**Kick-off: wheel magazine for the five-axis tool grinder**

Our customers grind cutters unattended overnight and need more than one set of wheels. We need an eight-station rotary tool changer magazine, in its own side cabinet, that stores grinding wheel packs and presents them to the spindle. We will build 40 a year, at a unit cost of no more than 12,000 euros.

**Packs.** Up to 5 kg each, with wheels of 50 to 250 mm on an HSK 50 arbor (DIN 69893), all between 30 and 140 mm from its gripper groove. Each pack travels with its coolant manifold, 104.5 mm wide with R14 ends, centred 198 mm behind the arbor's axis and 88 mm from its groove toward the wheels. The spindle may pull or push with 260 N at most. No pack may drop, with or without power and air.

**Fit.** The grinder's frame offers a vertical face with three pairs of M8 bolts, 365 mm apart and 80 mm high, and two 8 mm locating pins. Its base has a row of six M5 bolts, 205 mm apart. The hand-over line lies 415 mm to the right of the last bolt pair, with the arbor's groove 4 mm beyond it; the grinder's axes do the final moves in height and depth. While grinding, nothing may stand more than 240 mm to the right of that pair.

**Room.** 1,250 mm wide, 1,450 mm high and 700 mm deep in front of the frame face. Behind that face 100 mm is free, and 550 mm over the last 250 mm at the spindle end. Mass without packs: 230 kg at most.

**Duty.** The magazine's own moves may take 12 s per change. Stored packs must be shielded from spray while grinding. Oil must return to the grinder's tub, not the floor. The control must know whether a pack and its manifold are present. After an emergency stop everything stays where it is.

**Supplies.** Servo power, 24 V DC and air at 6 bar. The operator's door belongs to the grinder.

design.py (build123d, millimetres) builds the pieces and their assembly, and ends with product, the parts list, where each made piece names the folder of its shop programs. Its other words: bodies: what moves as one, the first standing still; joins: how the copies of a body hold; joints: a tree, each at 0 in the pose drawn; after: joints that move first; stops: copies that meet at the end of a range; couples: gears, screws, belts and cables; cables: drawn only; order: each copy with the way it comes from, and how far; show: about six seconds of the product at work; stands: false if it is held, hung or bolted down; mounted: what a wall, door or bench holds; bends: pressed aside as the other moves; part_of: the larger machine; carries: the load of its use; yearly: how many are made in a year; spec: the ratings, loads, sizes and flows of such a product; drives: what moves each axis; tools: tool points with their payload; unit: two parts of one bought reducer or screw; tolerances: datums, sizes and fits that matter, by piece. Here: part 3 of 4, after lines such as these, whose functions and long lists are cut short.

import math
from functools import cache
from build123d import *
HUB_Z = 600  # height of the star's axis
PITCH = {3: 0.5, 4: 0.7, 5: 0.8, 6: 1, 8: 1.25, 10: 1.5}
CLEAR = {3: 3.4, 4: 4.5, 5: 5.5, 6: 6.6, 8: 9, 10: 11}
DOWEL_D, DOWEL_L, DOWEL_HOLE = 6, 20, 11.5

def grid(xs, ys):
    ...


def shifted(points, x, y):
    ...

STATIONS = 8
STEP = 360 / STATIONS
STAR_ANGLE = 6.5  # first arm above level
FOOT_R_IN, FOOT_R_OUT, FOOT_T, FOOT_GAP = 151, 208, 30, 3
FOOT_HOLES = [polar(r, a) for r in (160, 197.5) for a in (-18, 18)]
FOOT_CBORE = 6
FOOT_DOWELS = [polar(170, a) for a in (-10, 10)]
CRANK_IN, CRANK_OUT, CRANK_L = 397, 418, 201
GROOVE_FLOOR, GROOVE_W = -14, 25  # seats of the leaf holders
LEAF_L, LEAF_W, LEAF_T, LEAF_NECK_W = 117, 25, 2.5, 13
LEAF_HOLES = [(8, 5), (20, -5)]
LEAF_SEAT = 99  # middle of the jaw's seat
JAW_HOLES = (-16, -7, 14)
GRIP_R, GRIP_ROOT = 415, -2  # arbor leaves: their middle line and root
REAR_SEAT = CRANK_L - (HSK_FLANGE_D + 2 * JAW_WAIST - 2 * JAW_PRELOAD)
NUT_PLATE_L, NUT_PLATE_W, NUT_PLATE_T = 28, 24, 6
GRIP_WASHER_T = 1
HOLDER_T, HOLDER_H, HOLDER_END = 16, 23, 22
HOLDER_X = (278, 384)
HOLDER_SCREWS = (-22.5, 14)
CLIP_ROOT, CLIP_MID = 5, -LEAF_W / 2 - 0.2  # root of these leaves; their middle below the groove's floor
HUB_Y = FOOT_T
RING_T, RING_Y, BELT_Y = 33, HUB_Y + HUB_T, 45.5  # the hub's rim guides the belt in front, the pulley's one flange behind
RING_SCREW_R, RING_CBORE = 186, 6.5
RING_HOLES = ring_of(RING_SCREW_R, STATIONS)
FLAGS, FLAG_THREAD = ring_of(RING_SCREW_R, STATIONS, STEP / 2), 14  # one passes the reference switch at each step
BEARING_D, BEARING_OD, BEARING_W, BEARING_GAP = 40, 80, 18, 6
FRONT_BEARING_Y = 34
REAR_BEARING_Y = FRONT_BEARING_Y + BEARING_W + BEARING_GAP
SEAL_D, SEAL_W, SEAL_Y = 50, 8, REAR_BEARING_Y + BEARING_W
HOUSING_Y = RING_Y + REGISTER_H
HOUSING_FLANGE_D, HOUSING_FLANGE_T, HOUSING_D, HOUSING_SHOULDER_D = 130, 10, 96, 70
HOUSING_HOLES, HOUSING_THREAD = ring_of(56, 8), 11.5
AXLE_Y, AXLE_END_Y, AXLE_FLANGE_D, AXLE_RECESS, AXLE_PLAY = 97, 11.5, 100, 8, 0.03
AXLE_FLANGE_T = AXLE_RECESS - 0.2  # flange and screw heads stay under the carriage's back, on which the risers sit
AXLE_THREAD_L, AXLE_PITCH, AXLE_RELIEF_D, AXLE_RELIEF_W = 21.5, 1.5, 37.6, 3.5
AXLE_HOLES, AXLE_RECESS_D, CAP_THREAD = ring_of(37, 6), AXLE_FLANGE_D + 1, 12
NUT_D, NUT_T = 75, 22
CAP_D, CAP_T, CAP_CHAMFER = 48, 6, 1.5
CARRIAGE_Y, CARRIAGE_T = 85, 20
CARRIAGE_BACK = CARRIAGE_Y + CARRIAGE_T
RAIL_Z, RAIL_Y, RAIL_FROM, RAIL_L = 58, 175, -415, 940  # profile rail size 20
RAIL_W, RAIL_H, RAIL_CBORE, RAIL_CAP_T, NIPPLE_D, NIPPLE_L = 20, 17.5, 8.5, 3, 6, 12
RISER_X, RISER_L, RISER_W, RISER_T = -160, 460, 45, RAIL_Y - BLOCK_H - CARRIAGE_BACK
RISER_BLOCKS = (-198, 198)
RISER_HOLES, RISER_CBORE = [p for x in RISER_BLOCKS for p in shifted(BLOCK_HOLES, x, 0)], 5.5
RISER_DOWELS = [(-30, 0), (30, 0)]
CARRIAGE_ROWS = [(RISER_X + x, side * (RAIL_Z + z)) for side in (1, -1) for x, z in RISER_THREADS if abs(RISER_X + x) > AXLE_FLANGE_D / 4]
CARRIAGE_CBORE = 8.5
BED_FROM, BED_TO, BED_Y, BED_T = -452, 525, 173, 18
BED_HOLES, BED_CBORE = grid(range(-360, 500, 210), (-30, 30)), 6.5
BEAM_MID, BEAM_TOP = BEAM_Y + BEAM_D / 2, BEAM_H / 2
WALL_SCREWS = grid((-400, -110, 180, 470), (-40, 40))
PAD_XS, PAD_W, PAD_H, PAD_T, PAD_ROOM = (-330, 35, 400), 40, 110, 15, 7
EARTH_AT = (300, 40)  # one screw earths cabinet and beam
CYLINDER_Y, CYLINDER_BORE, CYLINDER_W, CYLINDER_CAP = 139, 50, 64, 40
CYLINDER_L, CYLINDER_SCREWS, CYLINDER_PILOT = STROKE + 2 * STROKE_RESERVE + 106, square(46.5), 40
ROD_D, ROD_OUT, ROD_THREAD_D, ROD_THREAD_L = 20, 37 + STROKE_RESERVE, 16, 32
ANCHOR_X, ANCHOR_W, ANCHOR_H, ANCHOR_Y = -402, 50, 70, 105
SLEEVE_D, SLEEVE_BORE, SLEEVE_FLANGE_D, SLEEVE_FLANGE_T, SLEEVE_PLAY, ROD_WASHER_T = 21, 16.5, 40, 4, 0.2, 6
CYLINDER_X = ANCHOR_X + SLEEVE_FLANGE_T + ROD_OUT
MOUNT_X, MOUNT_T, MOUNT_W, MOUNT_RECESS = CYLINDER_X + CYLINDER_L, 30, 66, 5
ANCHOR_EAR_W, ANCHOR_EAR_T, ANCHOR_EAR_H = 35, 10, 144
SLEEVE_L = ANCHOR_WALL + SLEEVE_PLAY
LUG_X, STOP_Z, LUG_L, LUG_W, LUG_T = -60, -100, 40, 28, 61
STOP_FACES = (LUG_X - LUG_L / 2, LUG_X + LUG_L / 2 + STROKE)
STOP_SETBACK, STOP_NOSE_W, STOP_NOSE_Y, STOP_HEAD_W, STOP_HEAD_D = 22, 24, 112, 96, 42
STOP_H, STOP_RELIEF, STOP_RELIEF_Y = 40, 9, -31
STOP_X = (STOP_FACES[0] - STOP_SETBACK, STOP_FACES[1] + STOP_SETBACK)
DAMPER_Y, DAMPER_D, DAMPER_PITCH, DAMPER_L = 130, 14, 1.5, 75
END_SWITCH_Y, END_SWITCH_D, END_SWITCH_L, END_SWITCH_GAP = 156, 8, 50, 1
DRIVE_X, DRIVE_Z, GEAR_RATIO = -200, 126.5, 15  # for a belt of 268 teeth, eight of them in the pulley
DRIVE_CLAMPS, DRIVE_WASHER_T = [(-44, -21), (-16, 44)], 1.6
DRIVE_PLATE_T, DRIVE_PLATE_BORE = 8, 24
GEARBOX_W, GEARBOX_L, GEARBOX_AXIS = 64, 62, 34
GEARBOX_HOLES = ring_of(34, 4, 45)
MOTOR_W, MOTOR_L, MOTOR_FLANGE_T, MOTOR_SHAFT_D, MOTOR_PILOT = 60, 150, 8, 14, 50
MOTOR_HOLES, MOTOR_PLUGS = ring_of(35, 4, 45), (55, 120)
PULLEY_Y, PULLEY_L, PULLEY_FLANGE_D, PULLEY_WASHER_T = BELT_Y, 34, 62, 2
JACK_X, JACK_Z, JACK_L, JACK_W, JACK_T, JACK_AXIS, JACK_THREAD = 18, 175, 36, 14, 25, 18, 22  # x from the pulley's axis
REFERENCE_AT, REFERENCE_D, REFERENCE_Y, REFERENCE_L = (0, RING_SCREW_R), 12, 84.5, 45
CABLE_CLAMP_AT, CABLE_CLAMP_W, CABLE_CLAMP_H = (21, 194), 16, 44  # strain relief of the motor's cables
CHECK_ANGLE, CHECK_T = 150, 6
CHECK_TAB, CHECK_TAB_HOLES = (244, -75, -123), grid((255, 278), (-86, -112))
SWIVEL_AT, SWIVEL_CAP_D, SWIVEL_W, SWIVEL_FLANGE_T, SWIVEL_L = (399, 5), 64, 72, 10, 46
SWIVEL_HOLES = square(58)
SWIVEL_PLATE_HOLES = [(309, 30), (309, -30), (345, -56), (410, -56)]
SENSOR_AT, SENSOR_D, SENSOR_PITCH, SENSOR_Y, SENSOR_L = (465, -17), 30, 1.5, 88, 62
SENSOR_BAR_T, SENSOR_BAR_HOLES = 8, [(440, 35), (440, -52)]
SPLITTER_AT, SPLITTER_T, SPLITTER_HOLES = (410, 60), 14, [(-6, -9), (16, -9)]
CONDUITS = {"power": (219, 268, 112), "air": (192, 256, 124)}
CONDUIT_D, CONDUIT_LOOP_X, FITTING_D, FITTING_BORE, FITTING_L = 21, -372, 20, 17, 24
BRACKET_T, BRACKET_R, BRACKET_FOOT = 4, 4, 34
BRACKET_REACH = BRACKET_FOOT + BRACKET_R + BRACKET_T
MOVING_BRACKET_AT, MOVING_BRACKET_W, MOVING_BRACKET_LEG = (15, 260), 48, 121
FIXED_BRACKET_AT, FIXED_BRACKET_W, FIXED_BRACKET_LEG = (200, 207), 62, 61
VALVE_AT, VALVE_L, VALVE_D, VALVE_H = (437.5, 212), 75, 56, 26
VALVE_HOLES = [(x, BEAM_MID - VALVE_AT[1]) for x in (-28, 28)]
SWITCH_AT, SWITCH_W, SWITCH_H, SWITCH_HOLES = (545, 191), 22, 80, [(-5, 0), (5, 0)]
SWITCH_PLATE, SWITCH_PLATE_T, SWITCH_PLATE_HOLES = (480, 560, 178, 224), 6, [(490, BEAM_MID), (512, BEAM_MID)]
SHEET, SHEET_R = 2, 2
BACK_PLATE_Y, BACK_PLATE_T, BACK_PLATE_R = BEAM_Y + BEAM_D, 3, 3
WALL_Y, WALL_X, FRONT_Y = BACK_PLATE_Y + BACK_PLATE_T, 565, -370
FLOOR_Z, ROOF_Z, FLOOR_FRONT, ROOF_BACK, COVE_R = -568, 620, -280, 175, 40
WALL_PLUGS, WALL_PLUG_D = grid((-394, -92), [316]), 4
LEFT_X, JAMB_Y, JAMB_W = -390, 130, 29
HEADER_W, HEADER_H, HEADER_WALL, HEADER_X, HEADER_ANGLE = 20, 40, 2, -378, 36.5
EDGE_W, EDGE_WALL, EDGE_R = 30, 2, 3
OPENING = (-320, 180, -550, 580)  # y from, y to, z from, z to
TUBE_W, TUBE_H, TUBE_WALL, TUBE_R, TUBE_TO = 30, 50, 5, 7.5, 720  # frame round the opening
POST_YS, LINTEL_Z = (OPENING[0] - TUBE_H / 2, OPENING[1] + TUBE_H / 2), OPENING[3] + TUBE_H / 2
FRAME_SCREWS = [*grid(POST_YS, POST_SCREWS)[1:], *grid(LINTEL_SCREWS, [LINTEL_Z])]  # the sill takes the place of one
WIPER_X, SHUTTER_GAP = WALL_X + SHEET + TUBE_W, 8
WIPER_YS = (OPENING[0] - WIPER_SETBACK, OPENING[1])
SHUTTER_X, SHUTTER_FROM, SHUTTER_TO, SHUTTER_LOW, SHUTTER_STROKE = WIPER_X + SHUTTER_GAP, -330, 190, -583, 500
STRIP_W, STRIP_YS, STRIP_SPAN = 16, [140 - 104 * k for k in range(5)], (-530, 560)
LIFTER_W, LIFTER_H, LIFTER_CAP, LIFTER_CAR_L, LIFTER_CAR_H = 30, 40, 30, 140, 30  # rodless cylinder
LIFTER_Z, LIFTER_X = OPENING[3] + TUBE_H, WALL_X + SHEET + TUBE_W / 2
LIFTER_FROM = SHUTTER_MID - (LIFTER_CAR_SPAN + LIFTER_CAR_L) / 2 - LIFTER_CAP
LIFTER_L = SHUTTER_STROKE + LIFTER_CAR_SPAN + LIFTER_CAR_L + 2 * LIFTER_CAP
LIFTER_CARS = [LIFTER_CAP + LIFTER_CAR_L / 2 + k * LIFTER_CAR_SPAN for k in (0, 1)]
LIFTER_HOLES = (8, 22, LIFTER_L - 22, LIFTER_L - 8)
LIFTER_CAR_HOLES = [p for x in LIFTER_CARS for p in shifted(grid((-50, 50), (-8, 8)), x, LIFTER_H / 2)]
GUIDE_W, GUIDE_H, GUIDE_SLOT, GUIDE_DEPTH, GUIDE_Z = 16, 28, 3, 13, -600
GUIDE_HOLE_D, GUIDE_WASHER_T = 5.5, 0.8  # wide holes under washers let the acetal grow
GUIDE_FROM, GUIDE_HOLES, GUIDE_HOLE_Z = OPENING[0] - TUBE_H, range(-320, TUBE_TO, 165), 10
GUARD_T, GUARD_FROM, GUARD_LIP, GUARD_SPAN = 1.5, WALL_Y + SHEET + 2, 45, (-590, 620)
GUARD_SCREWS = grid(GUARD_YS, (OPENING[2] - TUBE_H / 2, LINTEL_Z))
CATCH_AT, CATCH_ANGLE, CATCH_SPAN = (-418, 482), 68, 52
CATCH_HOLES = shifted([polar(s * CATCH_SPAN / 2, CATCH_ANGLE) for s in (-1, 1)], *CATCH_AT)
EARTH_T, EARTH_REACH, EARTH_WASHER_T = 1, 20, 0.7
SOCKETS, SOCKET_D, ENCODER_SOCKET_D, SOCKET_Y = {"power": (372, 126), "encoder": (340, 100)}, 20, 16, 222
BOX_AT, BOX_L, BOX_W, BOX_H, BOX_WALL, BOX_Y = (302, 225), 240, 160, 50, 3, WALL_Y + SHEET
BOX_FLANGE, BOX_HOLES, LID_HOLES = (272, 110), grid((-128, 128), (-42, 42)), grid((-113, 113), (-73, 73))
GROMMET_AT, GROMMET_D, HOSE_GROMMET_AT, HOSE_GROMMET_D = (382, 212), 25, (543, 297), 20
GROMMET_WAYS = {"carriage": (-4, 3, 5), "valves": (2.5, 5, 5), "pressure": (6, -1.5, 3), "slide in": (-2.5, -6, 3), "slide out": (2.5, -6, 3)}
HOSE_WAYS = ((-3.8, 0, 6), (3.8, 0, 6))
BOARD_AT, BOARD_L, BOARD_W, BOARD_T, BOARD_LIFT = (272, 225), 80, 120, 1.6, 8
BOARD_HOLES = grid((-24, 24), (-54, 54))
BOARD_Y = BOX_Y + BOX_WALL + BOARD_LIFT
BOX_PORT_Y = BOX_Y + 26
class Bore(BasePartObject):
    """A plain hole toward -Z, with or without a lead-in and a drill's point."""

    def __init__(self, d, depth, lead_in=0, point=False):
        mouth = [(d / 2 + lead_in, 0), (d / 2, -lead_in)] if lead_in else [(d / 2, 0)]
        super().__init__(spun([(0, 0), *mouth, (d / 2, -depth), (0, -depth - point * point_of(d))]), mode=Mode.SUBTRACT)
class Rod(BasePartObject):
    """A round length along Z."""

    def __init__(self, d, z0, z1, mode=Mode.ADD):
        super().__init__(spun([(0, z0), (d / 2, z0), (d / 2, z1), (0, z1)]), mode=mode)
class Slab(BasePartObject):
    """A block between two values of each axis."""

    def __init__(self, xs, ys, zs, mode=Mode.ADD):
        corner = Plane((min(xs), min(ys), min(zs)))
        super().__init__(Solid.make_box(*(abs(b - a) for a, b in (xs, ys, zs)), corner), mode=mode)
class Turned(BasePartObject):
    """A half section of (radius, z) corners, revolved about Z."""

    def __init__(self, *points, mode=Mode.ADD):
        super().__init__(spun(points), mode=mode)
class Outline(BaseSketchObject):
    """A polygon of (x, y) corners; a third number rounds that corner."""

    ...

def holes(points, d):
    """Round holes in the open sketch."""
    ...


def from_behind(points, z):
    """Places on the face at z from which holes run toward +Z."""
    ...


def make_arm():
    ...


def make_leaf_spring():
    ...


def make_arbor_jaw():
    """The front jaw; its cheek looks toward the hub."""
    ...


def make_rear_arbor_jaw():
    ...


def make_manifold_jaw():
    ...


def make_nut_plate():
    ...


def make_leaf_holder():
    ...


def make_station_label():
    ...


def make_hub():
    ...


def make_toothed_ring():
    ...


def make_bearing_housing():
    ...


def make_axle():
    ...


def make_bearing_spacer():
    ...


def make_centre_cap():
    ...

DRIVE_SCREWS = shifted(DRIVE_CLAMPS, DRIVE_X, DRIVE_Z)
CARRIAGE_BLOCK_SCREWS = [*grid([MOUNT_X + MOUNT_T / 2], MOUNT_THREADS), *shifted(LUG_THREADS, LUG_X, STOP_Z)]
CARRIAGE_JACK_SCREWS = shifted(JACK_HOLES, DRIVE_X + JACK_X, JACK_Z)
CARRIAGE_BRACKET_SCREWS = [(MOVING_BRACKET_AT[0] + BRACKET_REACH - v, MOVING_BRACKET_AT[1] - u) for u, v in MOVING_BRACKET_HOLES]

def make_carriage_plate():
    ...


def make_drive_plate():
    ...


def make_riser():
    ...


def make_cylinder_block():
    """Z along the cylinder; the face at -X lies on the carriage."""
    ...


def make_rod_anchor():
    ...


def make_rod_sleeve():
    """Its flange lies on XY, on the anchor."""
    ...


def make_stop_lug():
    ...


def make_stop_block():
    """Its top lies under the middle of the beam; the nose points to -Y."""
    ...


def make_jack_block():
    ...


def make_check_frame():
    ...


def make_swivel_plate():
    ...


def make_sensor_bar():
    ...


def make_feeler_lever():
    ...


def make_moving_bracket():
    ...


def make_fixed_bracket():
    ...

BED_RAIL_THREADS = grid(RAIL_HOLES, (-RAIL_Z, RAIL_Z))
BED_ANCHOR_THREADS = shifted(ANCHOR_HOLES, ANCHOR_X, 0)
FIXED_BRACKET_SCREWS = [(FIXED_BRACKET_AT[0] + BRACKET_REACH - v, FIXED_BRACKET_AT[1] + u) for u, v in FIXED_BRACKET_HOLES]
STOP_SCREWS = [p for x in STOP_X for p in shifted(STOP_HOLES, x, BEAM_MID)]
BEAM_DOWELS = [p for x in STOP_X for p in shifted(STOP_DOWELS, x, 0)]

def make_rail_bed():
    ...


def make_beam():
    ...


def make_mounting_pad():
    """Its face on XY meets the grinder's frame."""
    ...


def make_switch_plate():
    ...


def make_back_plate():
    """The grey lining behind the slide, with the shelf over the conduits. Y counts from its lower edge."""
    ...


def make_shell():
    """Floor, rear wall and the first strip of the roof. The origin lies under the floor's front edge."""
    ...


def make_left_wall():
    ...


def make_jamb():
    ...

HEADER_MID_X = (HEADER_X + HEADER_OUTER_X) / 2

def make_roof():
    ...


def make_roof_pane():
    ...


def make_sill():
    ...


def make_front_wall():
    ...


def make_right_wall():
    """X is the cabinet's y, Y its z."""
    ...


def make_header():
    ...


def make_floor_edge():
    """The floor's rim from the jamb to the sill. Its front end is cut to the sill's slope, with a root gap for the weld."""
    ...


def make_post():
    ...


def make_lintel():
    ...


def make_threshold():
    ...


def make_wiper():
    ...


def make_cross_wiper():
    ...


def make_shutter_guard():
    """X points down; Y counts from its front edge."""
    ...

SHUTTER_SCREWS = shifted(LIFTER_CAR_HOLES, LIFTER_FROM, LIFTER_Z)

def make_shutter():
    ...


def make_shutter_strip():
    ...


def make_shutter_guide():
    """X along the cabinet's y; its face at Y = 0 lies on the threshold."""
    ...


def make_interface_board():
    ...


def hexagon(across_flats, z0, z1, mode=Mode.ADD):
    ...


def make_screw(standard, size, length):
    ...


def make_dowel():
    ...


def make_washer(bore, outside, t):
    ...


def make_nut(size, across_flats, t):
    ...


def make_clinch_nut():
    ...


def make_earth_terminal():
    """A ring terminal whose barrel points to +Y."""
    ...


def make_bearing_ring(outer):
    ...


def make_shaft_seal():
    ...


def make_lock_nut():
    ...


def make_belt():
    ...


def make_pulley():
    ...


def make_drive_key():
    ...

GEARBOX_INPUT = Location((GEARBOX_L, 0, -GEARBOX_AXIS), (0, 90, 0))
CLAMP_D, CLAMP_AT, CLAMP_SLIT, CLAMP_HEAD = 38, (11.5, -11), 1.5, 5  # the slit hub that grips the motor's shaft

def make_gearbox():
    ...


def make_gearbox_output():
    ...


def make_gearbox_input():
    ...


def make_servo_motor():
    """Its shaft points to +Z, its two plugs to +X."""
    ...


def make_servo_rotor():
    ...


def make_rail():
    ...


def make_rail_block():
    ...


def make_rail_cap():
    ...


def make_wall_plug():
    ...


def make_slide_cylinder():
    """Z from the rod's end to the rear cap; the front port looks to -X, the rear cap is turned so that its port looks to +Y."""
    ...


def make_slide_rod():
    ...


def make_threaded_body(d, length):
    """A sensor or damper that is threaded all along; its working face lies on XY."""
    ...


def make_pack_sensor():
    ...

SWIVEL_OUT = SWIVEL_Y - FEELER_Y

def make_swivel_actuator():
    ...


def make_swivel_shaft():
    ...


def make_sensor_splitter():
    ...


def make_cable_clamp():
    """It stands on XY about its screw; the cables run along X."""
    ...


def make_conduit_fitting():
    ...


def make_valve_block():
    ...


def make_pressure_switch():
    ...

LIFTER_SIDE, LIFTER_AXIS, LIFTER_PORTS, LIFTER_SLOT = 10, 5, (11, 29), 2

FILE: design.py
@cache
def make_shutter_cylinder():
    """X along its stroke; the carriage runs on the side at -Y."""
    with BuildPart() as barrel:
        Slab((0, LIFTER_L), (-LIFTER_SIDE, LIFTER_W - LIFTER_SIDE), (0, LIFTER_H))
        for x in (0, LIFTER_L - LIFTER_CAP):
            Slab((x, x + LIFTER_CAP), (-LIFTER_SIDE - 8, 0), (0, LIFTER_H))
        with Locations(*[Location((LIFTER_L - LIFTER_CAP / 2, LIFTER_W - LIFTER_SIDE, z), (-90, 0, 0)) for z in LIFTER_PORTS]):
            Rod(11, 0, 10)
        with Locations(Location((0, LIFTER_AXIS, LIFTER_H / 2), (0, 90, 0))):
            Rod(25, LIFTER_CAP, LIFTER_L - LIFTER_CAP, mode=Mode.SUBTRACT)
        Slab((LIFTER_CAP, LIFTER_L - LIFTER_CAP), (-LIFTER_SIDE, 0), (LIFTER_H / 2 - 3, LIFTER_H / 2 + 3), mode=Mode.SUBTRACT)
        with BuildSketch():
            with Locations(*[(x, 0) for x in LIFTER_HOLES]):
                SlotCenterToCenter(LIFTER_SLOT, CLEAR[5])
        extrude(amount=LIFTER_H, mode=Mode.SUBTRACT)
    return barrel.part


@cache
def make_shutter_carriage():
    """The driven carriage and the second one, tied together."""
    face, middle = LIFTER_X - SHUTTER_X, LIFTER_H / 2
    with BuildPart() as carriage:
        for x in LIFTER_CARS:
            span = (x - LIFTER_CAR_L / 2, x + LIFTER_CAR_L / 2)
            Slab(span, (face, -LIFTER_SIDE - 0.05), (middle - LIFTER_CAR_H / 2, middle + LIFTER_CAR_H / 2))
            Slab(span, (face, 0), (middle - 2.95, middle + 2.95))
        with Locations(Location((0, LIFTER_AXIS, middle), (0, 90, 0))):
            Rod(24.92, LIFTER_CAP, LIFTER_CARS[1] + LIFTER_CAR_L / 2)
        with Locations(*[Location((x, face, z), (90, 0, 0)) for x, z in LIFTER_CAR_HOLES]):
            Bore(5, 9.5)
    return carriage.part


@cache
def make_door_catch():
    with BuildPart() as catch:
        with BuildSketch():
            RectangleRounded(CATCH_SPAN + 12, 14, 2)
            holes([(-CATCH_SPAN / 2, 0), (CATCH_SPAN / 2, 0)], CLEAR[4])
        extrude(amount=2)
        for side in (-1, 1):
            with BuildSketch(Plane.YZ.offset(side * 3)):
                Outline((-5.5, 0), (5.5, 0), (5.5, 13, 5), (-5.5, 13, 5))
            extrude(amount=side * 17)
    return catch.part


@cache
def make_wall_socket(d):
    """A threaded socket toward -Z, with an angled plug whose cable leaves toward -X."""
    rise = WALL_Y - SOCKET_Y
    with BuildPart() as socket:
        Rod(d, 0, -20)
        Rod(d + 5, 0, rise + d / 2)
        with Locations(Location((0, 0, rise), (0, -90, 0))):
            Rod(d - 3, 0, 28)
        with from_behind([(0, 0)], -20):
            Bore(d - 4, 10)
    return socket.part


@cache
def make_grommet(d, wall, ways):
    """Its flange lies on XY, and Y points down."""
    r = d / 2
    with BuildPart() as grommet:
        Turned((0, 2), (r + 2, 2), (r + 2, 0), (r, 0), (r, -wall), (r + 2, -wall), (r + 2, -wall - 1), (r, -wall - 3), (0, -wall - 3))
        for x, z, bore in ways:
            with Locations((x, -z, 2)):
                Bore(bore, wall + 5)
    return grommet.part


def in_box(x, z):
    """A point of the rear wall as the box sees it: from behind, about its middle."""
    return BOX_AT[0] - x, z - BOX_AT[1]


BOX_POSTS = [in_box(x, z) for x, z in shifted(BOARD_HOLES, *BOARD_AT)]
BOX_GLAND_X, BOX_GLAND_D = GROMMET_AT[0] - 10, 12


@cache
def make_junction_box():
    with BuildPart() as box:
        with BuildSketch():
            RectangleRounded(BOX_L, BOX_W, 7)
        extrude(amount=BOX_H)
        with BuildSketch():
            RectangleRounded(*BOX_FLANGE, 4)
        extrude(amount=BOX_WALL)
        with BuildSketch(Plane.XY.offset(BOX_WALL)):
            RectangleRounded(BOX_L - 2 * BOX_WALL, BOX_W - 2 * BOX_WALL, 4)
            holes(LID_HOLES, 12)
        extrude(amount=BOX_H, mode=Mode.SUBTRACT)
        with Locations(*BOX_POSTS):
            Rod(7, BOX_WALL, BOX_WALL + BOARD_LIFT)
            Rod(3, BOX_WALL, BOX_WALL + BOARD_LIFT, mode=Mode.SUBTRACT)
        with Locations(*[(x, y, BOX_H) for x, y in LID_HOLES]):
            Bore(4, 12)
        with from_behind(BOX_HOLES, 0):
            Bore(CLEAR[4], BOX_WALL)
        with from_behind([in_box(*GROMMET_AT)], 0):
            Bore(GROMMET_D, BOX_WALL)
        with Locations(Location((BOX_L / 2, 0, BOX_PORT_Y - BOX_Y), (0, 90, 0))):
            Bore(SOCKET_D, BOX_WALL)
        with Locations(Location((BOX_AT[0] - BOX_GLAND_X, BOX_W / 2, BOX_PORT_Y - BOX_Y), (-90, 0, 0))):
            Bore(BOX_GLAND_D, BOX_WALL)
    return box.part


@cache
def make_box_lid():
    with BuildPart() as lid:
        with BuildSketch():
            RectangleRounded(BOX_L, BOX_W, 7)
            holes(LID_HOLES, CLEAR[4])
        extrude(amount=BOX_WALL)
    return lid.part


@cache
def make_signal_socket():
    with BuildPart() as socket:
        Rod(SOCKET_D, -7, 22)
        hexagon(24, 0, 4)
        with Locations((0, 0, 22)):
            Bore(SOCKET_D - 4, 12)
    return socket.part


@cache
def make_cable_gland():
    with BuildPart() as gland:
        Rod(BOX_GLAND_D, -7, 18)
        hexagon(15, 0, 14)
        Rod(5, -7, 18, mode=Mode.SUBTRACT)
    return gland.part


# ================================================================ places
LEFT, RIGHT, FORE, AFT, UP, DOWN = (-1, 0, 0), (1, 0, 0), (0, -1, 0), (0, 1, 0), (0, 0, 1), (0, 0, -1)


def world(x, y, z):
    return [x, y, HUB_Z + z]


def facing(way, x, y, z, x_dir=None):
    """A place whose Z points that way."""
    return Plane(world(x, y, z), x_dir=x_dir or (UP if way in (LEFT, RIGHT) else RIGHT), z_dir=way).location


def front(x, y, z, turn=0):
    return facing(FORE, x, y, z) * Rot(0, 0, turn)


def each(way, y, points):
    """Places at the depth y for points given as x, z."""
    return [facing(way, x, y, z) for x, z in points]


def on(place, points, z=0, over=False):
    """Places at points of a piece's own XY; over turns them to face its -Z."""
    return [place * Location((x, y, z), (180 * over, 0, 0)) for x, y in points]


ARMS = [front(0, 0, 0, STAR_ANGLE + STEP * k) for k in range(STATIONS)]
HUB, RING = front(0, HUB_Y, 0, STAR_ANGLE), front(0, RING_Y, 0, STAR_ANGLE)
HOUSING = front(0, HOUSING_Y, 0, STAR_ANGLE)
HOLDERS = [arm * Pos(x, 0, GROOVE_FLOOR) for arm in ARMS for x in HOLDER_X]
# The four leaves of a station (front, rear, inner, outer), and whether the jaw sits on the leaf's upper face
LEAF_SEATS = [(Location((GRIP_R, GRIP_ROOT, CRANK_L), (0, 0, -90)), False),
              (Location((GRIP_R, GRIP_ROOT, REAR_SEAT - LEAF_T), (0, 0, -90)), True),
              (Plane((HOLDER_X[0] - HOLDER_T / 2, CLIP_ROOT, GROOVE_FLOOR + CLIP_MID), x_dir=FORE, z_dir=LEFT).location, False),
              (Plane((HOLDER_X[1] + HOLDER_T / 2 + LEAF_T, CLIP_ROOT, GROOVE_FLOOR + CLIP_MID), x_dir=FORE, z_dir=LEFT).location, True)]
LEAVES = [(arm * seat, upper) for arm in ARMS for seat, upper in LEAF_SEATS]
JAWS = [leaf * Location((LEAF_SEAT, 0, LEAF_T * upper), (90 if upper else -90, 0, 0)) for leaf, upper in LEAVES]
RISERS = [front(RISER_X, CARRIAGE_BACK, RAIL_Z), front(RISER_X, CARRIAGE_BACK, -RAIL_Z, 180)]
CYLINDER = facing(RIGHT, CYLINDER_X, CYLINDER_Y, 0, AFT)
MOUNT = CYLINDER * Pos(0, 0, CYLINDER_L)
GEARBOX, PULLEY = front(DRIVE_X, CARRIAGE_BACK, DRIVE_Z), front(DRIVE_X, PULLEY_Y, DRIVE_Z)
MOTOR_X, MOTOR_Y = DRIVE_X + GEARBOX_L, CARRIAGE_BACK + GEARBOX_AXIS
MOTOR = facing(LEFT, MOTOR_X, MOTOR_Y, DRIVE_Z)
CHECK = front(0, CARRIAGE_BACK, 0, CHECK_ANGLE)
SWIVEL = CHECK * Pos(*SWIVEL_AT, -2 * CHECK_T)
SENSOR = CHECK * Pos(*SENSOR_AT, CARRIAGE_BACK - SENSOR_Y)
SPLITTER = CHECK * Pos(*SPLITTER_AT, -CHECK_T)
VALVES = facing(UP, *VALVE_AT, BEAM_TOP)
LIFTER = facing(UP, LIFTER_X, LIFTER_FROM, LIFTER_Z, AFT)
BOX = facing(AFT, BOX_AT[0], BOX_Y, BOX_AT[1], LEFT)
STOP_SIDES = list(zip((RIGHT, LEFT), STOP_FACES, STOP_X, (1, -1)))
MOVING_MOUTHS = [(MOVING_BRACKET_AT[0], y, high) for y, high, _ in CONDUITS.values()]
FIXED_MOUTHS = [(FIXED_BRACKET_AT[0], y, low) for y, _, low in CONDUITS.values()]

STAR = {
    "Hub": [HUB], "Toothed ring": [RING], "Bearing housing": [HOUSING], "Arm": ARMS, "Station label": ARMS, "Leaf holder": HOLDERS,
    "Leaf spring": [leaf for leaf, _ in LEAVES],
    "Arbor jaw": JAWS[::4], "Rear arbor jaw": JAWS[1::4], "Manifold jaw": [p for k, p in enumerate(JAWS) if k % 4 > 1],
    "Jaw screw": [p for leaf, upper in LEAVES for p in on(leaf, [(LEAF_SEAT + x, 0) for x in JAW_HOLES], LEAF_T * (not upper), upper)],
    "Leaf screw, thread lock": [p for k, (leaf, upper) in enumerate(LEAVES) if k % 4 > 1 for p in on(leaf, LEAF_HOLES, LEAF_T * (not upper), upper)],
    "Nut plate": [leaf * Pos(0, 0, -NUT_PLATE_T) for leaf, _ in LEAVES[1::4]],
    "Gripper washer": [p for leaf, _ in LEAVES[::4] for p in on(leaf, LEAF_HOLES, LEAF_T)],
    "Gripper bolt": [p for leaf, _ in LEAVES[::4] for p in on(leaf, LEAF_HOLES, LEAF_T + GRIP_WASHER_T)],
    "Holder screw": [p for holder in HOLDERS for p in on(holder, [(0, y) for y in HOLDER_SCREWS], -HOLDER_H, True)],
    "Foot screw": [p for arm in ARMS for p in on(arm, FOOT_HOLES, -FOOT_CBORE)],
    "Arm dowel": [p for arm in ARMS for p in on(arm, FOOT_DOWELS, -FOOT_T - DOWEL_HOLE)],
    "Ring screw": on(RING, RING_HOLES, RING_CBORE - RING_T, True),
    "Reference flag, thread lock": on(RING, FLAGS, -RING_T, True),
    "Housing screw": on(HOUSING, HOUSING_HOLES, -HOUSING_FLANGE_T, True),
    "Bearing outer ring": [front(0, y, 0) for y in (FRONT_BEARING_Y, REAR_BEARING_Y)],
    "Shaft seal": [front(0, SEAL_Y, 0)],
}
CARRIAGE = {
    "Carriage plate": [front(0, CARRIAGE_Y, 0)], "Riser": RISERS,
    "Rail block": [riser * Location((x, 0, CARRIAGE_BACK - RAIL_Y), (0, 0, 180 * (x < 0))) for riser in RISERS for x in RISER_BLOCKS],
    "Block screw": [p for riser in RISERS for p in on(riser, RISER_HOLES, -RISER_CBORE)],
    "Riser screw": each(FORE, CARRIAGE_Y + CARRIAGE_CBORE, CARRIAGE_ROWS),
    "Carriage dowel": on(RISERS[0], RISER_DOWELS, -DOWEL_HOLE),
    "Axle": [front(0, AXLE_Y, 0)], "Axle screw": each(AFT, AXLE_Y + AXLE_FLANGE_T, AXLE_HOLES),
    "Bearing inner ring": STAR["Bearing outer ring"], "Bearing spacer": [front(0, FRONT_BEARING_Y + BEARING_W, 0)],
    "Lock nut": [front(0, FRONT_BEARING_Y - NUT_T, 0)],
    "Centre cap": [front(0, AXLE_END_Y - CAP_T, 0)], "Cap screw": [front(0, AXLE_END_Y - CAP_T, 0)],
    "Slide cylinder": [CYLINDER], "Cylinder block": [MOUNT], "Cylinder screw": on(MOUNT, CYLINDER_SCREWS, MOUNT_T),
    "Stop lug": [front(LUG_X, CARRIAGE_BACK, STOP_Z)],
    "Lug screw": each(FORE, CARRIAGE_Y + CARRIAGE_CBORE, CARRIAGE_BLOCK_SCREWS),
    "Gearbox": [GEARBOX], "Drive plate": [GEARBOX * Pos(0, 0, DRIVE_PLATE_T)], "Gearbox screw": on(GEARBOX, GEARBOX_HOLES, DRIVE_PLATE_T),
    "Drive plate washer": each(FORE, CARRIAGE_Y, DRIVE_SCREWS), "Drive plate screw": each(FORE, CARRIAGE_Y - DRIVE_WASHER_T, DRIVE_SCREWS),
    "Servo motor": [MOTOR], "Motor screw": on(MOTOR, MOTOR_HOLES, -MOTOR_FLANGE_T, True),
    "Jack block": [front(DRIVE_X + JACK_X, CARRIAGE_BACK, JACK_Z)], "Jack block screw": each(AFT, CARRIAGE_BACK + JACK_T, CARRIAGE_JACK_SCREWS),
    "Jack screw": [facing(UP, DRIVE_X + JACK_X, CARRIAGE_BACK + JACK_AXIS, JACK_Z + JACK_W / 2)],
    "Belt": [front(0, BELT_Y, 0)],
    "Cable clamp": [facing(AFT, CABLE_CLAMP_AT[0], CARRIAGE_BACK, CABLE_CLAMP_AT[1], LEFT)],
    "Cable clamp screw, thread lock": each(AFT, CARRIAGE_BACK + CABLE_CLAMP_H, [CABLE_CLAMP_AT]),
    "Reference switch": each(FORE, REFERENCE_Y, [REFERENCE_AT]), "Reference nut": each(AFT, CARRIAGE_BACK, [REFERENCE_AT]),
    "Check frame": [CHECK], "Check frame screw": on(CHECK, CHECK_TAB_HOLES, -CHECK_T, True),
    "Swivel plate": [CHECK * Pos(0, 0, -CHECK_T)], "Swivel plate screw": on(CHECK, SWIVEL_PLATE_HOLES, -2 * CHECK_T, True),
    "Swivel actuator": [SWIVEL], "Actuator screw": on(SWIVEL, SWIVEL_HOLES, -SWIVEL_FLANGE_T, True),
    "Sensor bar": [CHECK * Pos(0, 0, SENSOR_BAR_T)], "Sensor bar screw": on(CHECK, SENSOR_BAR_HOLES, SENSOR_BAR_T),
    "Pack sensor": [SENSOR], "Pack sensor nut": [CHECK * Location((*SENSOR_AT, SENSOR_BAR_T), (0, 0, 35))],
    "Sensor splitter": [SPLITTER], "Splitter screw": on(SPLITTER, SPLITTER_HOLES, -SPLITTER_T, True),
    "Moving bracket": [facing(AFT, MOVING_BRACKET_AT[0] + BRACKET_REACH, CARRIAGE_BACK, MOVING_BRACKET_AT[1], DOWN)],
    "Moving bracket screw, thread lock": each(AFT, CARRIAGE_BACK + BRACKET_T, CARRIAGE_BRACKET_SCREWS),
    "Moving conduit fitting": [facing(LEFT, *p) for p in MOVING_MOUTHS],
    "Moving conduit nut": [facing(RIGHT, x + BRACKET_T, y, z) for x, y, z in MOVING_MOUTHS],
}
DRIVE_SHAFT = {"Gearbox output": [GEARBOX], "Drive key": [PULLEY], "Pulley": [PULLEY], "Pulley washer": [PULLEY],
               "Pulley screw, thread lock": [PULLEY * Pos(0, 0, PULLEY_WASHER_T)]}
ROTOR = {"Servo rotor": [MOTOR], "Gearbox input": [GEARBOX * GEARBOX_INPUT],
         "Clamp screw": [GEARBOX * GEARBOX_INPUT * Location((CLAMP_AT[0], CLAMP_HEAD, CLAMP_AT[1]), (-90, 0, 0))]}
FEELER = {"Swivel shaft": [SWIVEL], "Feeler lever": [SWIVEL * Pos(0, 0, SWIVEL_OUT)], "Feeler washer": [SWIVEL * Pos(0, 0, SWIVEL_OUT)],
          "Feeler screw, thread lock": [SWIVEL * Pos(0, 0, SWIVEL_OUT + 2)]}
SHUTTER = {
    "Shutter": [facing(RIGHT, SHUTTER_X, 0, 0, AFT)], "Shutter strip": [facing(RIGHT, SHUTTER_X - SHEET, y, 0, AFT) for y in STRIP_YS],
    "Shutter carriage": [LIFTER], "Shutter screw, thread lock": [facing(RIGHT, SHUTTER_X + SHEET, y, z) for y, z in SHUTTER_SCREWS],
}
FRAME = {
    "Beam": [facing(UP, 0, BEAM_MID, 0)], "Mounting pad": each(AFT, BACK_PLATE_Y + PAD_T, grid(PAD_XS, [0])),
    "Rail bed": [front(0, BED_Y, 0)], "Bed screw": each(FORE, BED_Y + BED_CBORE, BED_HOLES),
    "Rail": [front(0, RAIL_Y, z) for z in (RAIL_Z, -RAIL_Z)], "Rail screw": each(FORE, RAIL_Y - RAIL_H + RAIL_CBORE, BED_RAIL_THREADS),
    "Rail cap": each(FORE, RAIL_Y - RAIL_H, BED_RAIL_THREADS),
    "Slide rod": [CYLINDER], "Rod anchor": [front(ANCHOR_X, ANCHOR_Y, 0)], "Rod sleeve": [facing(LEFT, ANCHOR_X, CYLINDER_Y, 0)],
    "Rod washer": [facing(LEFT, ANCHOR_X - SLEEVE_L, CYLINDER_Y, 0)],
    "Rod nut, thread lock": [facing(LEFT, ANCHOR_X - SLEEVE_L - ROD_WASHER_T, CYLINDER_Y, 0)],
    "Anchor screw": each(FORE, BED_Y - ANCHOR_EAR_T, BED_ANCHOR_THREADS),
    "Stop block": [facing(UP, x, BEAM_MID, -BEAM_TOP) for x in STOP_X],
    "Stop dowel": [facing(DOWN, x, BEAM_MID, DOWEL_HOLE - BEAM_TOP) for x, _ in BEAM_DOWELS],
    "Stop screw": [facing(DOWN, x, y, -BEAM_TOP - STOP_H) for x, y in STOP_SCREWS],
    "Shock absorber": [facing(way, face, DAMPER_Y, STOP_Z) for way, face, _, _ in STOP_SIDES],
    "Absorber nut": [facing(way, x - s * (STOP_NOSE_W / 2 + 7), DAMPER_Y, STOP_Z) for way, _, x, s in STOP_SIDES],
    "End switch": [facing(way, face - s * END_SWITCH_GAP, END_SWITCH_Y, STOP_Z) for way, face, _, s in STOP_SIDES],
    "End switch nut": [facing(way, x - s * (STOP_NOSE_W / 2 + 4), END_SWITCH_Y, STOP_Z) for way, _, x, s in STOP_SIDES],
    "Fixed bracket": [facing(UP, FIXED_BRACKET_AT[0] + BRACKET_REACH, FIXED_BRACKET_AT[1], BEAM_TOP, AFT)],
    "Fixed bracket screw, thread lock": [facing(UP, x, y, BEAM_TOP + BRACKET_T) for x, y in FIXED_BRACKET_SCREWS],
    "Fixed conduit fitting": [facing(LEFT, *p) for p in FIXED_MOUTHS],
    "Fixed conduit nut": [facing(RIGHT, x + BRACKET_T, y, z) for x, y, z in FIXED_MOUTHS],
    "Valve block": [VALVES], "Valve screw": on(VALVES, VALVE_HOLES, VALVE_H),
    "Switch plate": [facing(UP, 0, 0, BEAM_TOP)], "Switch plate screw": [facing(UP, x, y, BEAM_TOP + SWITCH_PLATE_T) for x, y in SWITCH_PLATE_HOLES],
    "Pressure switch": [facing(UP, *SWITCH_AT, BEAM_TOP + SWITCH_PLATE_T)],
    "Pressure switch screw": [facing(DOWN, x, y, BEAM_TOP) for x, y in shifted(SWITCH_HOLES, *SWITCH_AT)],
    "Back plate": [front(0, WALL_Y, -BEAM_TOP)], "Wall screw, thread lock": each(AFT, BOX_Y, WALL_SCREWS),
    "Shell": [facing(UP, 0, FLOOR_FRONT, FLOOR_Z - SHEET)], "Left wall": [facing(LEFT, LEFT_X, BOX_Y, FLOOR_Z - SHEET, FORE)],
    "Jamb": [front(0, JAMB_Y, 0)], "Roof": [facing(UP, 0, 0, ROOF_Z)], "Right wall": [facing(RIGHT, WALL_X, 0, 0, AFT)],
    "Sill": [facing(UP, WALL_X, FLOOR_FRONT, FLOOR_Z - SHEET, LEFT)], "Front wall": [facing(AFT, WALL_X, FRONT_Y, ROOF_Z, DOWN)],
    "Header": [facing(UP, HEADER_MID_X, JAMB_Y, ROOF_Z - HEADER_H / 2) * Rot(0, 0, -HEADER_ANGLE)],
    "Floor edge": [facing(UP, LEFT_X + EDGE_W / 2, 0, FLOOR_Z + EDGE_W / 2, AFT)],
    "Post": [facing(AFT, LIFTER_X, y, 0, UP) for y in POST_YS], "Frame screw, thread lock": [facing(LEFT, WALL_X, y, z) for y, z in FRAME_SCREWS],
    "Lintel": [facing(UP, LIFTER_X, 0, LINTEL_Z, AFT)], "Threshold": [facing(UP, LIFTER_X, 0, OPENING[2] - TUBE_H / 2, AFT)],
    "Wiper": [facing(RIGHT, WIPER_X, y, sum(OPENING[2:]) / 2, way) for y, way in zip(WIPER_YS, (DOWN, UP))],
    "Cross wiper": [facing(RIGHT, WIPER_X, sum(WIPER_YS) / 2, z, way) for z, way in zip(OPENING[2:], (AFT, FORE))],
    "Shutter guard": [facing(RIGHT, WALL_X + SHEET - GUARD_T, GUARD_FROM, 0, DOWN)],
    "Guard screw, thread lock": [facing(LEFT, WALL_X + SHEET - GUARD_T, y, z) for y, z in GUARD_SCREWS],
    "Roof pane": [facing(UP, 0, 0, ROOF_Z + SHEET)], "Wall plug": each(FORE, WALL_Y, WALL_PLUGS),
    "Shutter guide": [facing(UP, WIPER_X, 0, GUIDE_Z, AFT)],
    "Guide washer": [facing(RIGHT, WIPER_X + GUIDE_W, y, GUIDE_Z + GUIDE_HOLE_Z) for y in GUIDE_HOLES],
    "Guide screw, thread lock": [facing(RIGHT, WIPER_X + GUIDE_W + GUIDE_WASHER_T, y, GUIDE_Z + GUIDE_HOLE_Z) for y in GUIDE_HOLES],
    "Shutter cylinder": [LIFTER], "Shutter cylinder screw": on(LIFTER, [(x, 0) for x in LIFTER_HOLES], LIFTER_H),
    "Catch nut": each(AFT, JAMB_Y + SHEET, CATCH_HOLES), "Box nut": each(FORE, WALL_Y, shifted(BOX_HOLES, *BOX_AT)),
    "Earth washer": each(AFT, BOX_Y, [EARTH_AT]), "Earth terminal": [facing(AFT, EARTH_AT[0], BOX_Y + EARTH_WASHER_T, EARTH_AT[1], LEFT)],
    "Earth screw": each(AFT, BOX_Y + EARTH_WASHER_T + EARTH_T, [EARTH_AT]),
    "Door catch": [front(CATCH_AT[0], JAMB_Y, CATCH_AT[1], CATCH_ANGLE)], "Catch screw": each(FORE, JAMB_Y - 2, CATCH_HOLES),
    "Motor socket": each(FORE, WALL_Y, [SOCKETS["power"]]), "Socket nut": each(AFT, BOX_Y, [SOCKETS["power"]]),
    "Encoder socket": each(FORE, WALL_Y, [SOCKETS["encoder"]]), "Encoder socket nut": each(AFT, BOX_Y, [SOCKETS["encoder"]]),
    "Junction box": [BOX], "Box screw, thread lock": on(BOX, BOX_HOLES, BOX_WALL), "Grommet": each(AFT, BOX_Y + BOX_WALL, [GROMMET_AT]),
    "Hose grommet": each(FORE, WALL_Y, [HOSE_GROMMET_AT]),
    "Interface board": [facing(AFT, BOARD_AT[0], BOARD_Y, BOARD_AT[1], LEFT)], "Board screw": on(BOX, BOX_POSTS, BOX_WALL + BOARD_LIFT + BOARD_T),
    "Signal socket": [facing(LEFT, BOX_AT[0] - BOX_L / 2, BOX_PORT_Y, BOX_AT[1])],
    "Cable gland": [facing(UP, BOX_GLAND_X, BOX_PORT_Y, BOX_AT[1] + BOX_W / 2)],
    "Box lid": [BOX * Pos(0, 0, BOX_H)], "Lid screw": on(BOX, LID_HOLES, BOX_H + BOX_WALL),
}
BODIES = {"frame": FRAME, "carriage": CARRIAGE, "star": STAR, "drive shaft": DRIVE_SHAFT, "rotor": ROTOR, "feeler": FEELER, "shutter": SHUTTER}
PLACES = {name: places for body in BODIES.values() for name, places in body.items()}

CAP, BUTTON, SUNK, HEX = "ISO4762", "ISO7380", "ISO10642", "ISO4017"
SCREWS = {
    "Foot screw": (CAP, 6, 35), "Ring screw": (CAP, 6, 40), "Housing screw": (CAP, 6, 20), "Jaw screw": (BUTTON, 3, 10),
    "Gripper bolt": (CAP, 5, 75), "Holder screw": (CAP, 5, 30), "Block screw": (CAP, 5, 40), "Riser screw": (CAP, 8, 30),
    "Axle screw": (SUNK, 8, 20), "Cap screw": (SUNK, 6, 16), "Cylinder screw": (CAP, 8, 45), "Lug screw": (CAP, 8, 25),
    "Gearbox screw": (SUNK, 5, 16), "Drive plate screw": (CAP, 6, 25),
    "Motor screw": (CAP, 5, 16), "Jack block screw": (CAP, 5, 35), "Jack screw": (CAP, 6, 40),
    "Check frame screw": (CAP, 6, 16), "Swivel plate screw": (CAP, 5, 12), "Actuator screw": (CAP, 5, 16),
    "Sensor bar screw": (BUTTON, 5, 14), "Splitter screw": (CAP, 4, 20), "Bed screw": (CAP, 6, 20), "Rail screw": (CAP, 5, 20),
    "Anchor screw": (CAP, 10, 25), "Stop screw": (CAP, 8, 50), "Valve screw": (CAP, 4, 35), "Switch plate screw": (CAP, 5, 12),
    "Pressure switch screw": (CAP, 4, 14), "Shutter cylinder screw": (CAP, 5, 45), "Catch screw": (BUTTON, 4, 6),
    "Board screw": (BUTTON, 3, 8), "Lid screw": (CAP, 4, 12), "Clamp screw": (CAP, 4, 12), "Earth screw": (CAP, 6, 16),
    # short grips and turning parts: set with medium thread lock
    "Reference flag, thread lock": (HEX, 8, 12), "Leaf screw, thread lock": (CAP, 5, 16), "Pulley screw, thread lock": (CAP, 5, 12),
    "Feeler screw, thread lock": (CAP, 6, 16), "Moving bracket screw, thread lock": (CAP, 6, 12),
    "Fixed bracket screw, thread lock": (CAP, 6, 12), "Wall screw, thread lock": (CAP, 8, 16), "Guide screw, thread lock": (CAP, 4, 25),
    "Shutter screw, thread lock": (CAP, 5, 10), "Frame screw, thread lock": (BUTTON, 5, 8), "Box screw, thread lock": (BUTTON, 4, 8),
    "Cable clamp screw, thread lock": (CAP, 5, 55), "Guard screw, thread lock": (BUTTON, 5, 8),
}


def placed(name, piece=None):
    """Every copy of a piece; a screw is built from the table."""
    piece = piece or make_screw(*SCREWS[name])
    return [place * piece for place in PLACES[name]]


if __name__ == "__main__":
    assembly = Compound(children=[
        *placed("Beam", make_beam()),  # Beam
        *placed("Mounting pad", make_mounting_pad()),  # Mounting pad
        *placed("Rail bed", make_rail_bed()),  # Rail bed
        *placed("Bed screw"),  # Bed screw
        *placed("Rail", make_rail()),  # Rail
        *placed("Rail screw"),  # Rail screw
        *placed("Rail cap", make_rail_cap()),  # Rail cap
        *placed("Slide rod", make_slide_rod()),  # Slide rod
        *placed("Rod anchor", make_rod_anchor()),  # Rod anchor
        *placed("Rod sleeve", make_rod_sleeve()),  # Rod sleeve
        *placed("Rod washer", make_washer(17, SLEEVE_FLANGE_D, ROD_WASHER_T)),  # Rod washer
        *placed("Rod nut, thread lock", make_nut(ROD_THREAD_D, 24, 8)),  # Rod nut, thread lock
        *placed("Anchor screw"),  # Anchor screw
        *placed("Stop block", make_stop_block()),  # Stop block
        *placed("Stop dowel", make_dowel()),  # Stop dowel
        *placed("Stop screw"),  # Stop screw
        *placed("Shock absorber", make_threaded_body(DAMPER_D, DAMPER_L)),  # Shock absorber
        *placed("Absorber nut", make_nut(DAMPER_D, 21, 7)),  # Absorber nut
        *placed("End switch", make_threaded_body(END_SWITCH_D, END_SWITCH_L)),  # End switch
        *placed("End switch nut", make_nut(END_SWITCH_D, 13, 4)),  # End switch nut
        *placed("Fixed bracket", make_fixed_bracket()),  # Fixed bracket
        *placed("Fixed bracket screw, thread lock"),  # Fixed bracket screw, thread lock
        *placed("Fixed conduit fitting", make_conduit_fitting()),  # Fixed conduit fitting
        *placed("Fixed conduit nut", make_nut(FITTING_D, 24, 4)),  # Fixed conduit nut
        *placed("Valve block", make_valve_block()),  # Valve block
        *placed("Valve screw"),  # Valve screw
        *placed("Switch plate", make_switch_plate()),  # Switch plate
        *placed("Switch plate screw"),  # Switch plate screw
        *placed("Pressure switch", make_pressure_switch()),  # Pressure switch
        *placed("Pressure switch screw"),  # Pressure switch screw
        *placed("Back plate", make_back_plate()),  # Back plate
        *placed("Wall screw, thread lock"),  # Wall screw, thread lock
        *placed("Shell", make_shell()),  # Shell
        *placed("Left wall", make_left_wall()),  # Left wall
        *placed("Jamb", make_jamb()),  # Jamb
        *placed("Roof", make_roof()),  # Roof
        *placed("Roof pane", make_roof_pane()),  # Roof pane
        *placed("Wall plug", make_wall_plug()),  # Wall plug
        *placed("Right wall", make_right_wall()),  # Right wall
        *placed("Sill", make_sill()),  # Sill
        *placed("Front wall", make_front_wall()),  # Front wall
        *placed("Header", make_header()),  # Header
        *placed("Floor edge", make_floor_edge()),  # Floor edge
        *placed("Post", make_post()),  # Post
        *placed("Frame screw, thread lock"),  # Frame screw, thread lock
        *placed("Lintel", make_lintel()),  # Lintel
        *placed("Threshold", make_threshold()),  # Threshold
        *placed("Wiper", make_wiper()),  # Wiper
        *placed("Cross wiper", make_cross_wiper()),  # Cross wiper
        *placed("Shutter guard", make_shutter_guard()),  # Shutter guard
        *placed("Guard screw, thread lock"),  # Guard screw, thread lock
        *placed("Shutter guide", make_shutter_guide()),  # Shutter guide
        *placed("Guide washer", make_washer(4.3, 9, GUIDE_WASHER_T)),  # Guide washer
        *placed("Guide screw, thread lock"),  # Guide screw, thread lock
        *placed("Shutter cylinder", make_shutter_cylinder()),  # Shutter cylinder
        *placed("Shutter cylinder screw"),  # Shutter cylinder screw
        *placed("Catch nut", make_clinch_nut()),  # Catch nut
        *placed("Box nut", make_clinch_nut()),  # Box nut
        *placed("Earth washer", make_washer(6.4, 11, EARTH_WASHER_T)),  # Earth washer
        *placed("Earth terminal", make_earth_terminal()),  # Earth terminal
        *placed("Earth screw"),  # Earth screw
        *placed("Door catch", make_door_catch()),  # Door catch
        *placed("Catch screw"),  # Catch screw
        *placed("Motor socket", make_wall_socket(SOCKET_D)),  # Motor socket
        *placed("Socket nut", make_nut(SOCKET_D, 24, 4)),  # Socket nut
        *placed("Encoder socket", make_wall_socket(ENCODER_SOCKET_D)),  # Encoder socket
        *placed("Encoder socket nut", make_nut(ENCODER_SOCKET_D, 19, 4)),  # Encoder socket nut
        *placed("Junction box", make_junction_box()),  # Junction box
        *placed("Box screw, thread lock"),  # Box screw, thread lock
        *placed("Grommet", make_grommet(GROMMET_D, SHEET + BOX_WALL, tuple(GROMMET_WAYS.values()))),  # Grommet
        *placed("Hose grommet", make_grommet(HOSE_GROMMET_D, SHEET, HOSE_WAYS)),  # Hose grommet
        *placed("Interface board", make_interface_board()),  # Interface board
        *placed("Board screw"),  # Board screw
        *placed("Signal socket", make_signal_socket()),  # Signal socket
        *placed("Cable gland", make_cable_gland()),  # Cable gland
        *placed("Box lid", make_box_lid()),  # Box lid
        *placed("Lid screw"),  # Lid screw
        *placed("Carriage plate", make_carriage_plate()),  # Carriage plate
        *placed("Riser", make_riser()),  # Riser
        *placed("Rail block", make_rail_block()),  # Rail block
        *placed("Block screw"),  # Block screw
        *placed("Riser screw"),  # Riser screw
        *placed("Carriage dowel", make_dowel()),  # Carriage dowel
        *placed("Axle", make_axle()),  # Axle
        *placed("Axle screw"),  # Axle screw
        *placed("Bearing inner ring", make_bearing_ring(False)),  # Bearing inner ring
        *placed("Bearing spacer", make_bearing_spacer()),  # Bearing spacer
        *placed("Lock nut", make_lock_nut()),  # Lock nut
        *placed("Centre cap", make_centre_cap()),  # Centre cap
        *placed("Cap screw"),  # Cap screw
        *placed("Slide cylinder", make_slide_cylinder()),  # Slide cylinder
        *placed("Cylinder block", make_cylinder_block()),  # Cylinder block
        *placed("Cylinder screw"),  # Cylinder screw
        *placed("Stop lug", make_stop_lug()),  # Stop lug
        *placed("Lug screw"),  # Lug screw
        *placed("Gearbox", make_gearbox()),  # Gearbox
        *placed("Gearbox screw"),  # Gearbox screw
        *placed("Drive plate", make_drive_plate()),  # Drive plate
        *placed("Drive plate washer", make_washer(6.4, 12, DRIVE_WASHER_T)),  # Drive plate washer
        *placed("Drive plate screw"),  # Drive plate screw
        *placed("Servo motor", make_servo_motor()),  # Servo motor
        *placed("Motor screw"),  # Motor screw
        *placed("Jack block", make_jack_block()),  # Jack block
        *placed("Jack block screw"),  # Jack block screw
        *placed("Jack screw"),  # Jack screw
        *placed("Belt", make_belt()),  # Belt
        *placed("Cable clamp", make_cable_clamp()),  # Cable clamp
        *placed("Cable clamp screw, thread lock"),  # Cable clamp screw, thread lock
        *placed("Reference switch", make_threaded_body(REFERENCE_D, REFERENCE_L)),  # Reference switch
        *placed("Reference nut", make_nut(REFERENCE_D, 17, 4)),  # Reference nut
        *placed("Check frame", make_check_frame()),  # Check frame
        *placed("Check frame screw"),  # Check frame screw
        *placed("Swivel plate", make_swivel_plate()),  # Swivel plate
        *placed("Swivel plate screw"),  # Swivel plate screw
        *placed("Swivel actuator", make_swivel_actuator()),  # Swivel actuator
        *placed("Actuator screw"),  # Actuator screw
        *placed("Sensor bar", make_sensor_bar()),  # Sensor bar
        *placed("Sensor bar screw"),  # Sensor bar screw
        *placed("Pack sensor", make_pack_sensor()),  # Pack sensor
        *placed("Pack sensor nut", make_nut(SENSOR_D, 36, 5)),  # Pack sensor nut
        *placed("Sensor splitter", make_sensor_splitter()),  # Sensor splitter
        *placed("Splitter screw"),  # Splitter screw
        *placed("Moving bracket", make_moving_bracket()),  # Moving bracket
        *placed("Moving bracket screw, thread lock"),  # Moving bracket screw, thread lock
        *placed("Moving conduit fitting", make_conduit_fitting()),  # Moving conduit fitting
        *placed("Moving conduit nut", make_nut(FITTING_D, 24, 4)),  # Moving conduit nut
        *placed("Hub", make_hub()),  # Hub
        *placed("Toothed ring", make_toothed_ring()),  # Toothed ring
        *placed("Bearing housing", make_bearing_housing()),  # Bearing housing
        *placed("Arm", make_arm()),  # Arm
        *placed("Station label", make_station_label()),  # Station label
        *placed("Leaf holder", make_leaf_holder()),  # Leaf holder
        *placed("Leaf spring", make_leaf_spring()),  # Leaf spring
        *placed("Arbor jaw", make_arbor_jaw()),  # Arbor jaw
        *placed("Rear arbor jaw", make_rear_arbor_jaw()),  # Rear arbor jaw
        *placed("Manifold jaw", make_manifold_jaw()),  # Manifold jaw
        *placed("Jaw screw"),  # Jaw screw
        *placed("Leaf screw, thread lock"),  # Leaf screw, thread lock
        *placed("Nut plate", make_nut_plate()),  # Nut plate
        *placed("Gripper washer", make_washer(5.3, 10, GRIP_WASHER_T)),  # Gripper washer
        *placed("Gripper bolt"),  # Gripper bolt
        *placed("Holder screw"),  # Holder screw
        *placed("Foot screw"),  # Foot screw
        *placed("Arm dowel", make_dowel()),  # Arm dowel
        *placed("Ring screw"),  # Ring screw
        *placed("Reference flag, thread lock"),  # Reference flag, thread lock
        *placed("Housing screw"),  # Housing screw
        *placed("Bearing outer ring", make_bearing_ring(True)),  # Bearing outer ring
        *placed("Shaft seal", make_shaft_seal()),  # Shaft seal
        *placed("Gearbox output", make_gearbox_output()),  # Gearbox output
        *placed("Drive key", make_drive_key()),  # Drive key
        *placed("Pulley", make_pulley()),  # Pulley
        *placed("Pulley washer", make_washer(5.5, 18, PULLEY_WASHER_T)),  # Pulley washer
        *placed("Pulley screw, thread lock"),  # Pulley screw, thread lock
        *placed("Servo rotor", make_servo_rotor()),  # Servo rotor
        *placed("Gearbox input", make_gearbox_input()),  # Gearbox input
        *placed("Clamp screw"),  # Clamp screw
        *placed("Swivel shaft", make_swivel_shaft()),  # Swivel shaft
        *placed("Feeler lever", make_feeler_lever()),  # Feeler lever
        *placed("Feeler washer", make_washer(6.6, 22, 2)),  # Feeler washer
        *placed("Feeler screw, thread lock"),  # Feeler screw, thread lock
        *placed("Shutter", make_shutter()),  # Shutter
        *placed("Shutter strip", make_shutter_strip()),  # Shutter strip
        *placed("Shutter carriage", make_shutter_carriage()),  # Shutter carriage
        *placed("Shutter screw, thread lock"),  # Shutter screw, thread lock
    ])


# ================================================================ product
def every(*names):
    return [f"{name}-{k + 1}" for name in names for k in range(len(PLACES[name]))]


def some(name, first, count=1):
    return [f"{name}-{first + k + 1}" for k in range(count)]

def spot(place, x=0, y=0, z=0):
    return [round(v, 2) for v in (place * Pos(x, y, z)).position]


def way_of(place, x=0, y=0, z=1):
    return [round(v, 6) for v in (place * Pos(x, y, z)).position - place.position]


def made(name, material, finish, **more):
    return {name: {"folder": name.lower().replace(" ", "_"), "material": material, "finish": finish, **more}}


def bought(name, what, finish, grams, material="steel", threads=()):
    return {name: {"bought": what, "finish": finish, "grams": grams, "material": material, "threads": list(threads)}}


def thread(d, start, end, pitch=None, male=False):
    return {"male": male, "d": d, "pitch": pitch or PITCH[d], "from": list(start), "to": list(end)}


def threads(d, points, z0, z1, pitch=None, male=False):
    return [thread(d, (x, y, z0), (x, y, z1), pitch, male) for x, y in points]


def fine(d, pitch, z0, z1, male=False):
    return threads(d, [(0, 0)], z0, z1, pitch, male)


ALUMINIUM, STEEL, SHEET_STEEL, ACETAL = "aluminium 6061-T6", "mild steel S235", "steel DC01", "acetal (POM)"
DARK, WHITE, GREY = "#4b4c4d paint", "#ecece8 paint", "#63676a paint"
BEARING = "sealed angular contact ball bearing 7208-2RS 40x80x18, matched pair with light preload"
GEARING = "right-angle hypoid servo gearbox size 64, ratio 15:1, 30 N m, with long keyed shaft"
SERVO = "AC servo motor 400 W, 1.27 N m, 3000 rpm, with absolute encoder, 24 V brake 1.6 N m and thermal protector"
RAILS = "profile rail guide size 20 (HGR20 rail, HGH20CA block)"
AIR_CYLINDER = "pneumatic cylinder ISO 15552, bore 50, stroke 406, 6 bar, with push-in fittings"
RODLESS = "ball-guided rodless pneumatic cylinder, bore 25, stroke 500, 6 bar, with twin carriage, end shock absorbers and two position sensors"
ACTUATOR = "pneumatic vane swivel actuator size 25, 5 N m at 6 bar, with stops and position sensor"
ENCLOSURE = "die-cast enclosure 240 x 160 x 53 with mounting flanges, IP66"

PIECES = {
    **made("Arm", "aluminium A356", DARK), **made("Leaf spring", "stainless spring steel 301", "stainless steel"),
    **made("Arbor jaw", ACETAL, "black plastic"), **made("Manifold jaw", ACETAL, "black plastic"),
    **made("Nut plate", STEEL, "blackened steel"), **made("Leaf holder", ALUMINIUM, "#3a3b3c anodised aluminium"),
    **made("Station label", "ABS", "white plastic"), **made("Hub", ALUMINIUM, "#5c5b57 anodised aluminium"),
    **made("Toothed ring", ALUMINIUM, "#3a3b3c anodised aluminium"), **made("Bearing housing", "steel C45", "blackened steel"),
    **made("Axle", "alloy steel 42CrMo4", "blackened steel",
           threads=fine(BEARING_D, AXLE_PITCH, AXLE_Y - AXLE_END_Y, AXLE_Y - AXLE_END_Y - AXLE_THREAD_L, True)),
    **made("Bearing spacer", "steel C45", "steel"), **made("Centre cap", ACETAL, "black plastic"),
    **made("Carriage plate", ALUMINIUM, "#8f8d84 anodised aluminium", threads=threads(REFERENCE_D, [REFERENCE_AT], 0, -CARRIAGE_T, 1)),
    **made("Riser", ALUMINIUM, "#3a3b3c anodised aluminium"),
    **made("Cylinder block", ALUMINIUM, "aluminium"), **made("Rod anchor", ALUMINIUM, "aluminium"), **made("Stop lug", STEEL, "zinc steel"),
    **made("Stop block", ALUMINIUM, "aluminium", threads=[
        thread(d, (-STOP_NOSE_W / 2, y - BEAM_MID, STOP_Z + BEAM_TOP), (STOP_NOSE_W / 2, y - BEAM_MID, STOP_Z + BEAM_TOP), pitch)
        for y, d, pitch in ((DAMPER_Y, DAMPER_D, DAMPER_PITCH), (END_SWITCH_Y, END_SWITCH_D, 1))]),
    **made("Jack block", ALUMINIUM, "aluminium"),
    **made("Check frame", STEEL, "#77756d paint"), **made("Swivel plate", STEEL, "#33363c paint"),
    **made("Sensor bar", STEEL, "#33363c paint", threads=threads(SENSOR_D, [SENSOR_AT], 0, -SENSOR_BAR_T, SENSOR_PITCH)),
    **made("Feeler lever", STEEL, "#33363c paint"), **made("Moving bracket", STEEL, "zinc steel"), **made("Fixed bracket", STEEL, "zinc steel"),
    **made("Rail bed", ALUMINIUM, "aluminium"), **made("Beam", STEEL, "#3a3b3c paint"), **made("Switch plate", STEEL, "black paint"),
    **made("Back plate", SHEET_STEEL, GREY), **made("Shell", SHEET_STEEL, WHITE), **made("Left wall", SHEET_STEEL, WHITE),
    **made("Jamb", SHEET_STEEL, WHITE), **made("Roof", SHEET_STEEL, WHITE), **made("Right wall", SHEET_STEEL, WHITE),
    **made("Sill", SHEET_STEEL, WHITE), **made("Front wall", SHEET_STEEL, WHITE), **made("Header", STEEL, WHITE),
    **made("Floor edge", STEEL, WHITE), **made("Post", STEEL, WHITE), **made("Lintel", STEEL, WHITE), **made("Threshold", STEEL, WHITE),
    **made("Wiper", "rubber NBR", "black rubber"), **made("Shutter", SHEET_STEEL, "#b4b3a7 paint"),
    **made("Shutter strip", SHEET_STEEL, "#b4b3a7 paint"), **made("Shutter guide", ACETAL, "black plastic"),
    **made("Interface board", "FR4", "green plastic"), **made("Rear arbor jaw", ACETAL, "black plastic"),
    **made("Drive plate", STEEL, "blackened steel"), **made("Rod sleeve", "steel C45", "blackened steel"),
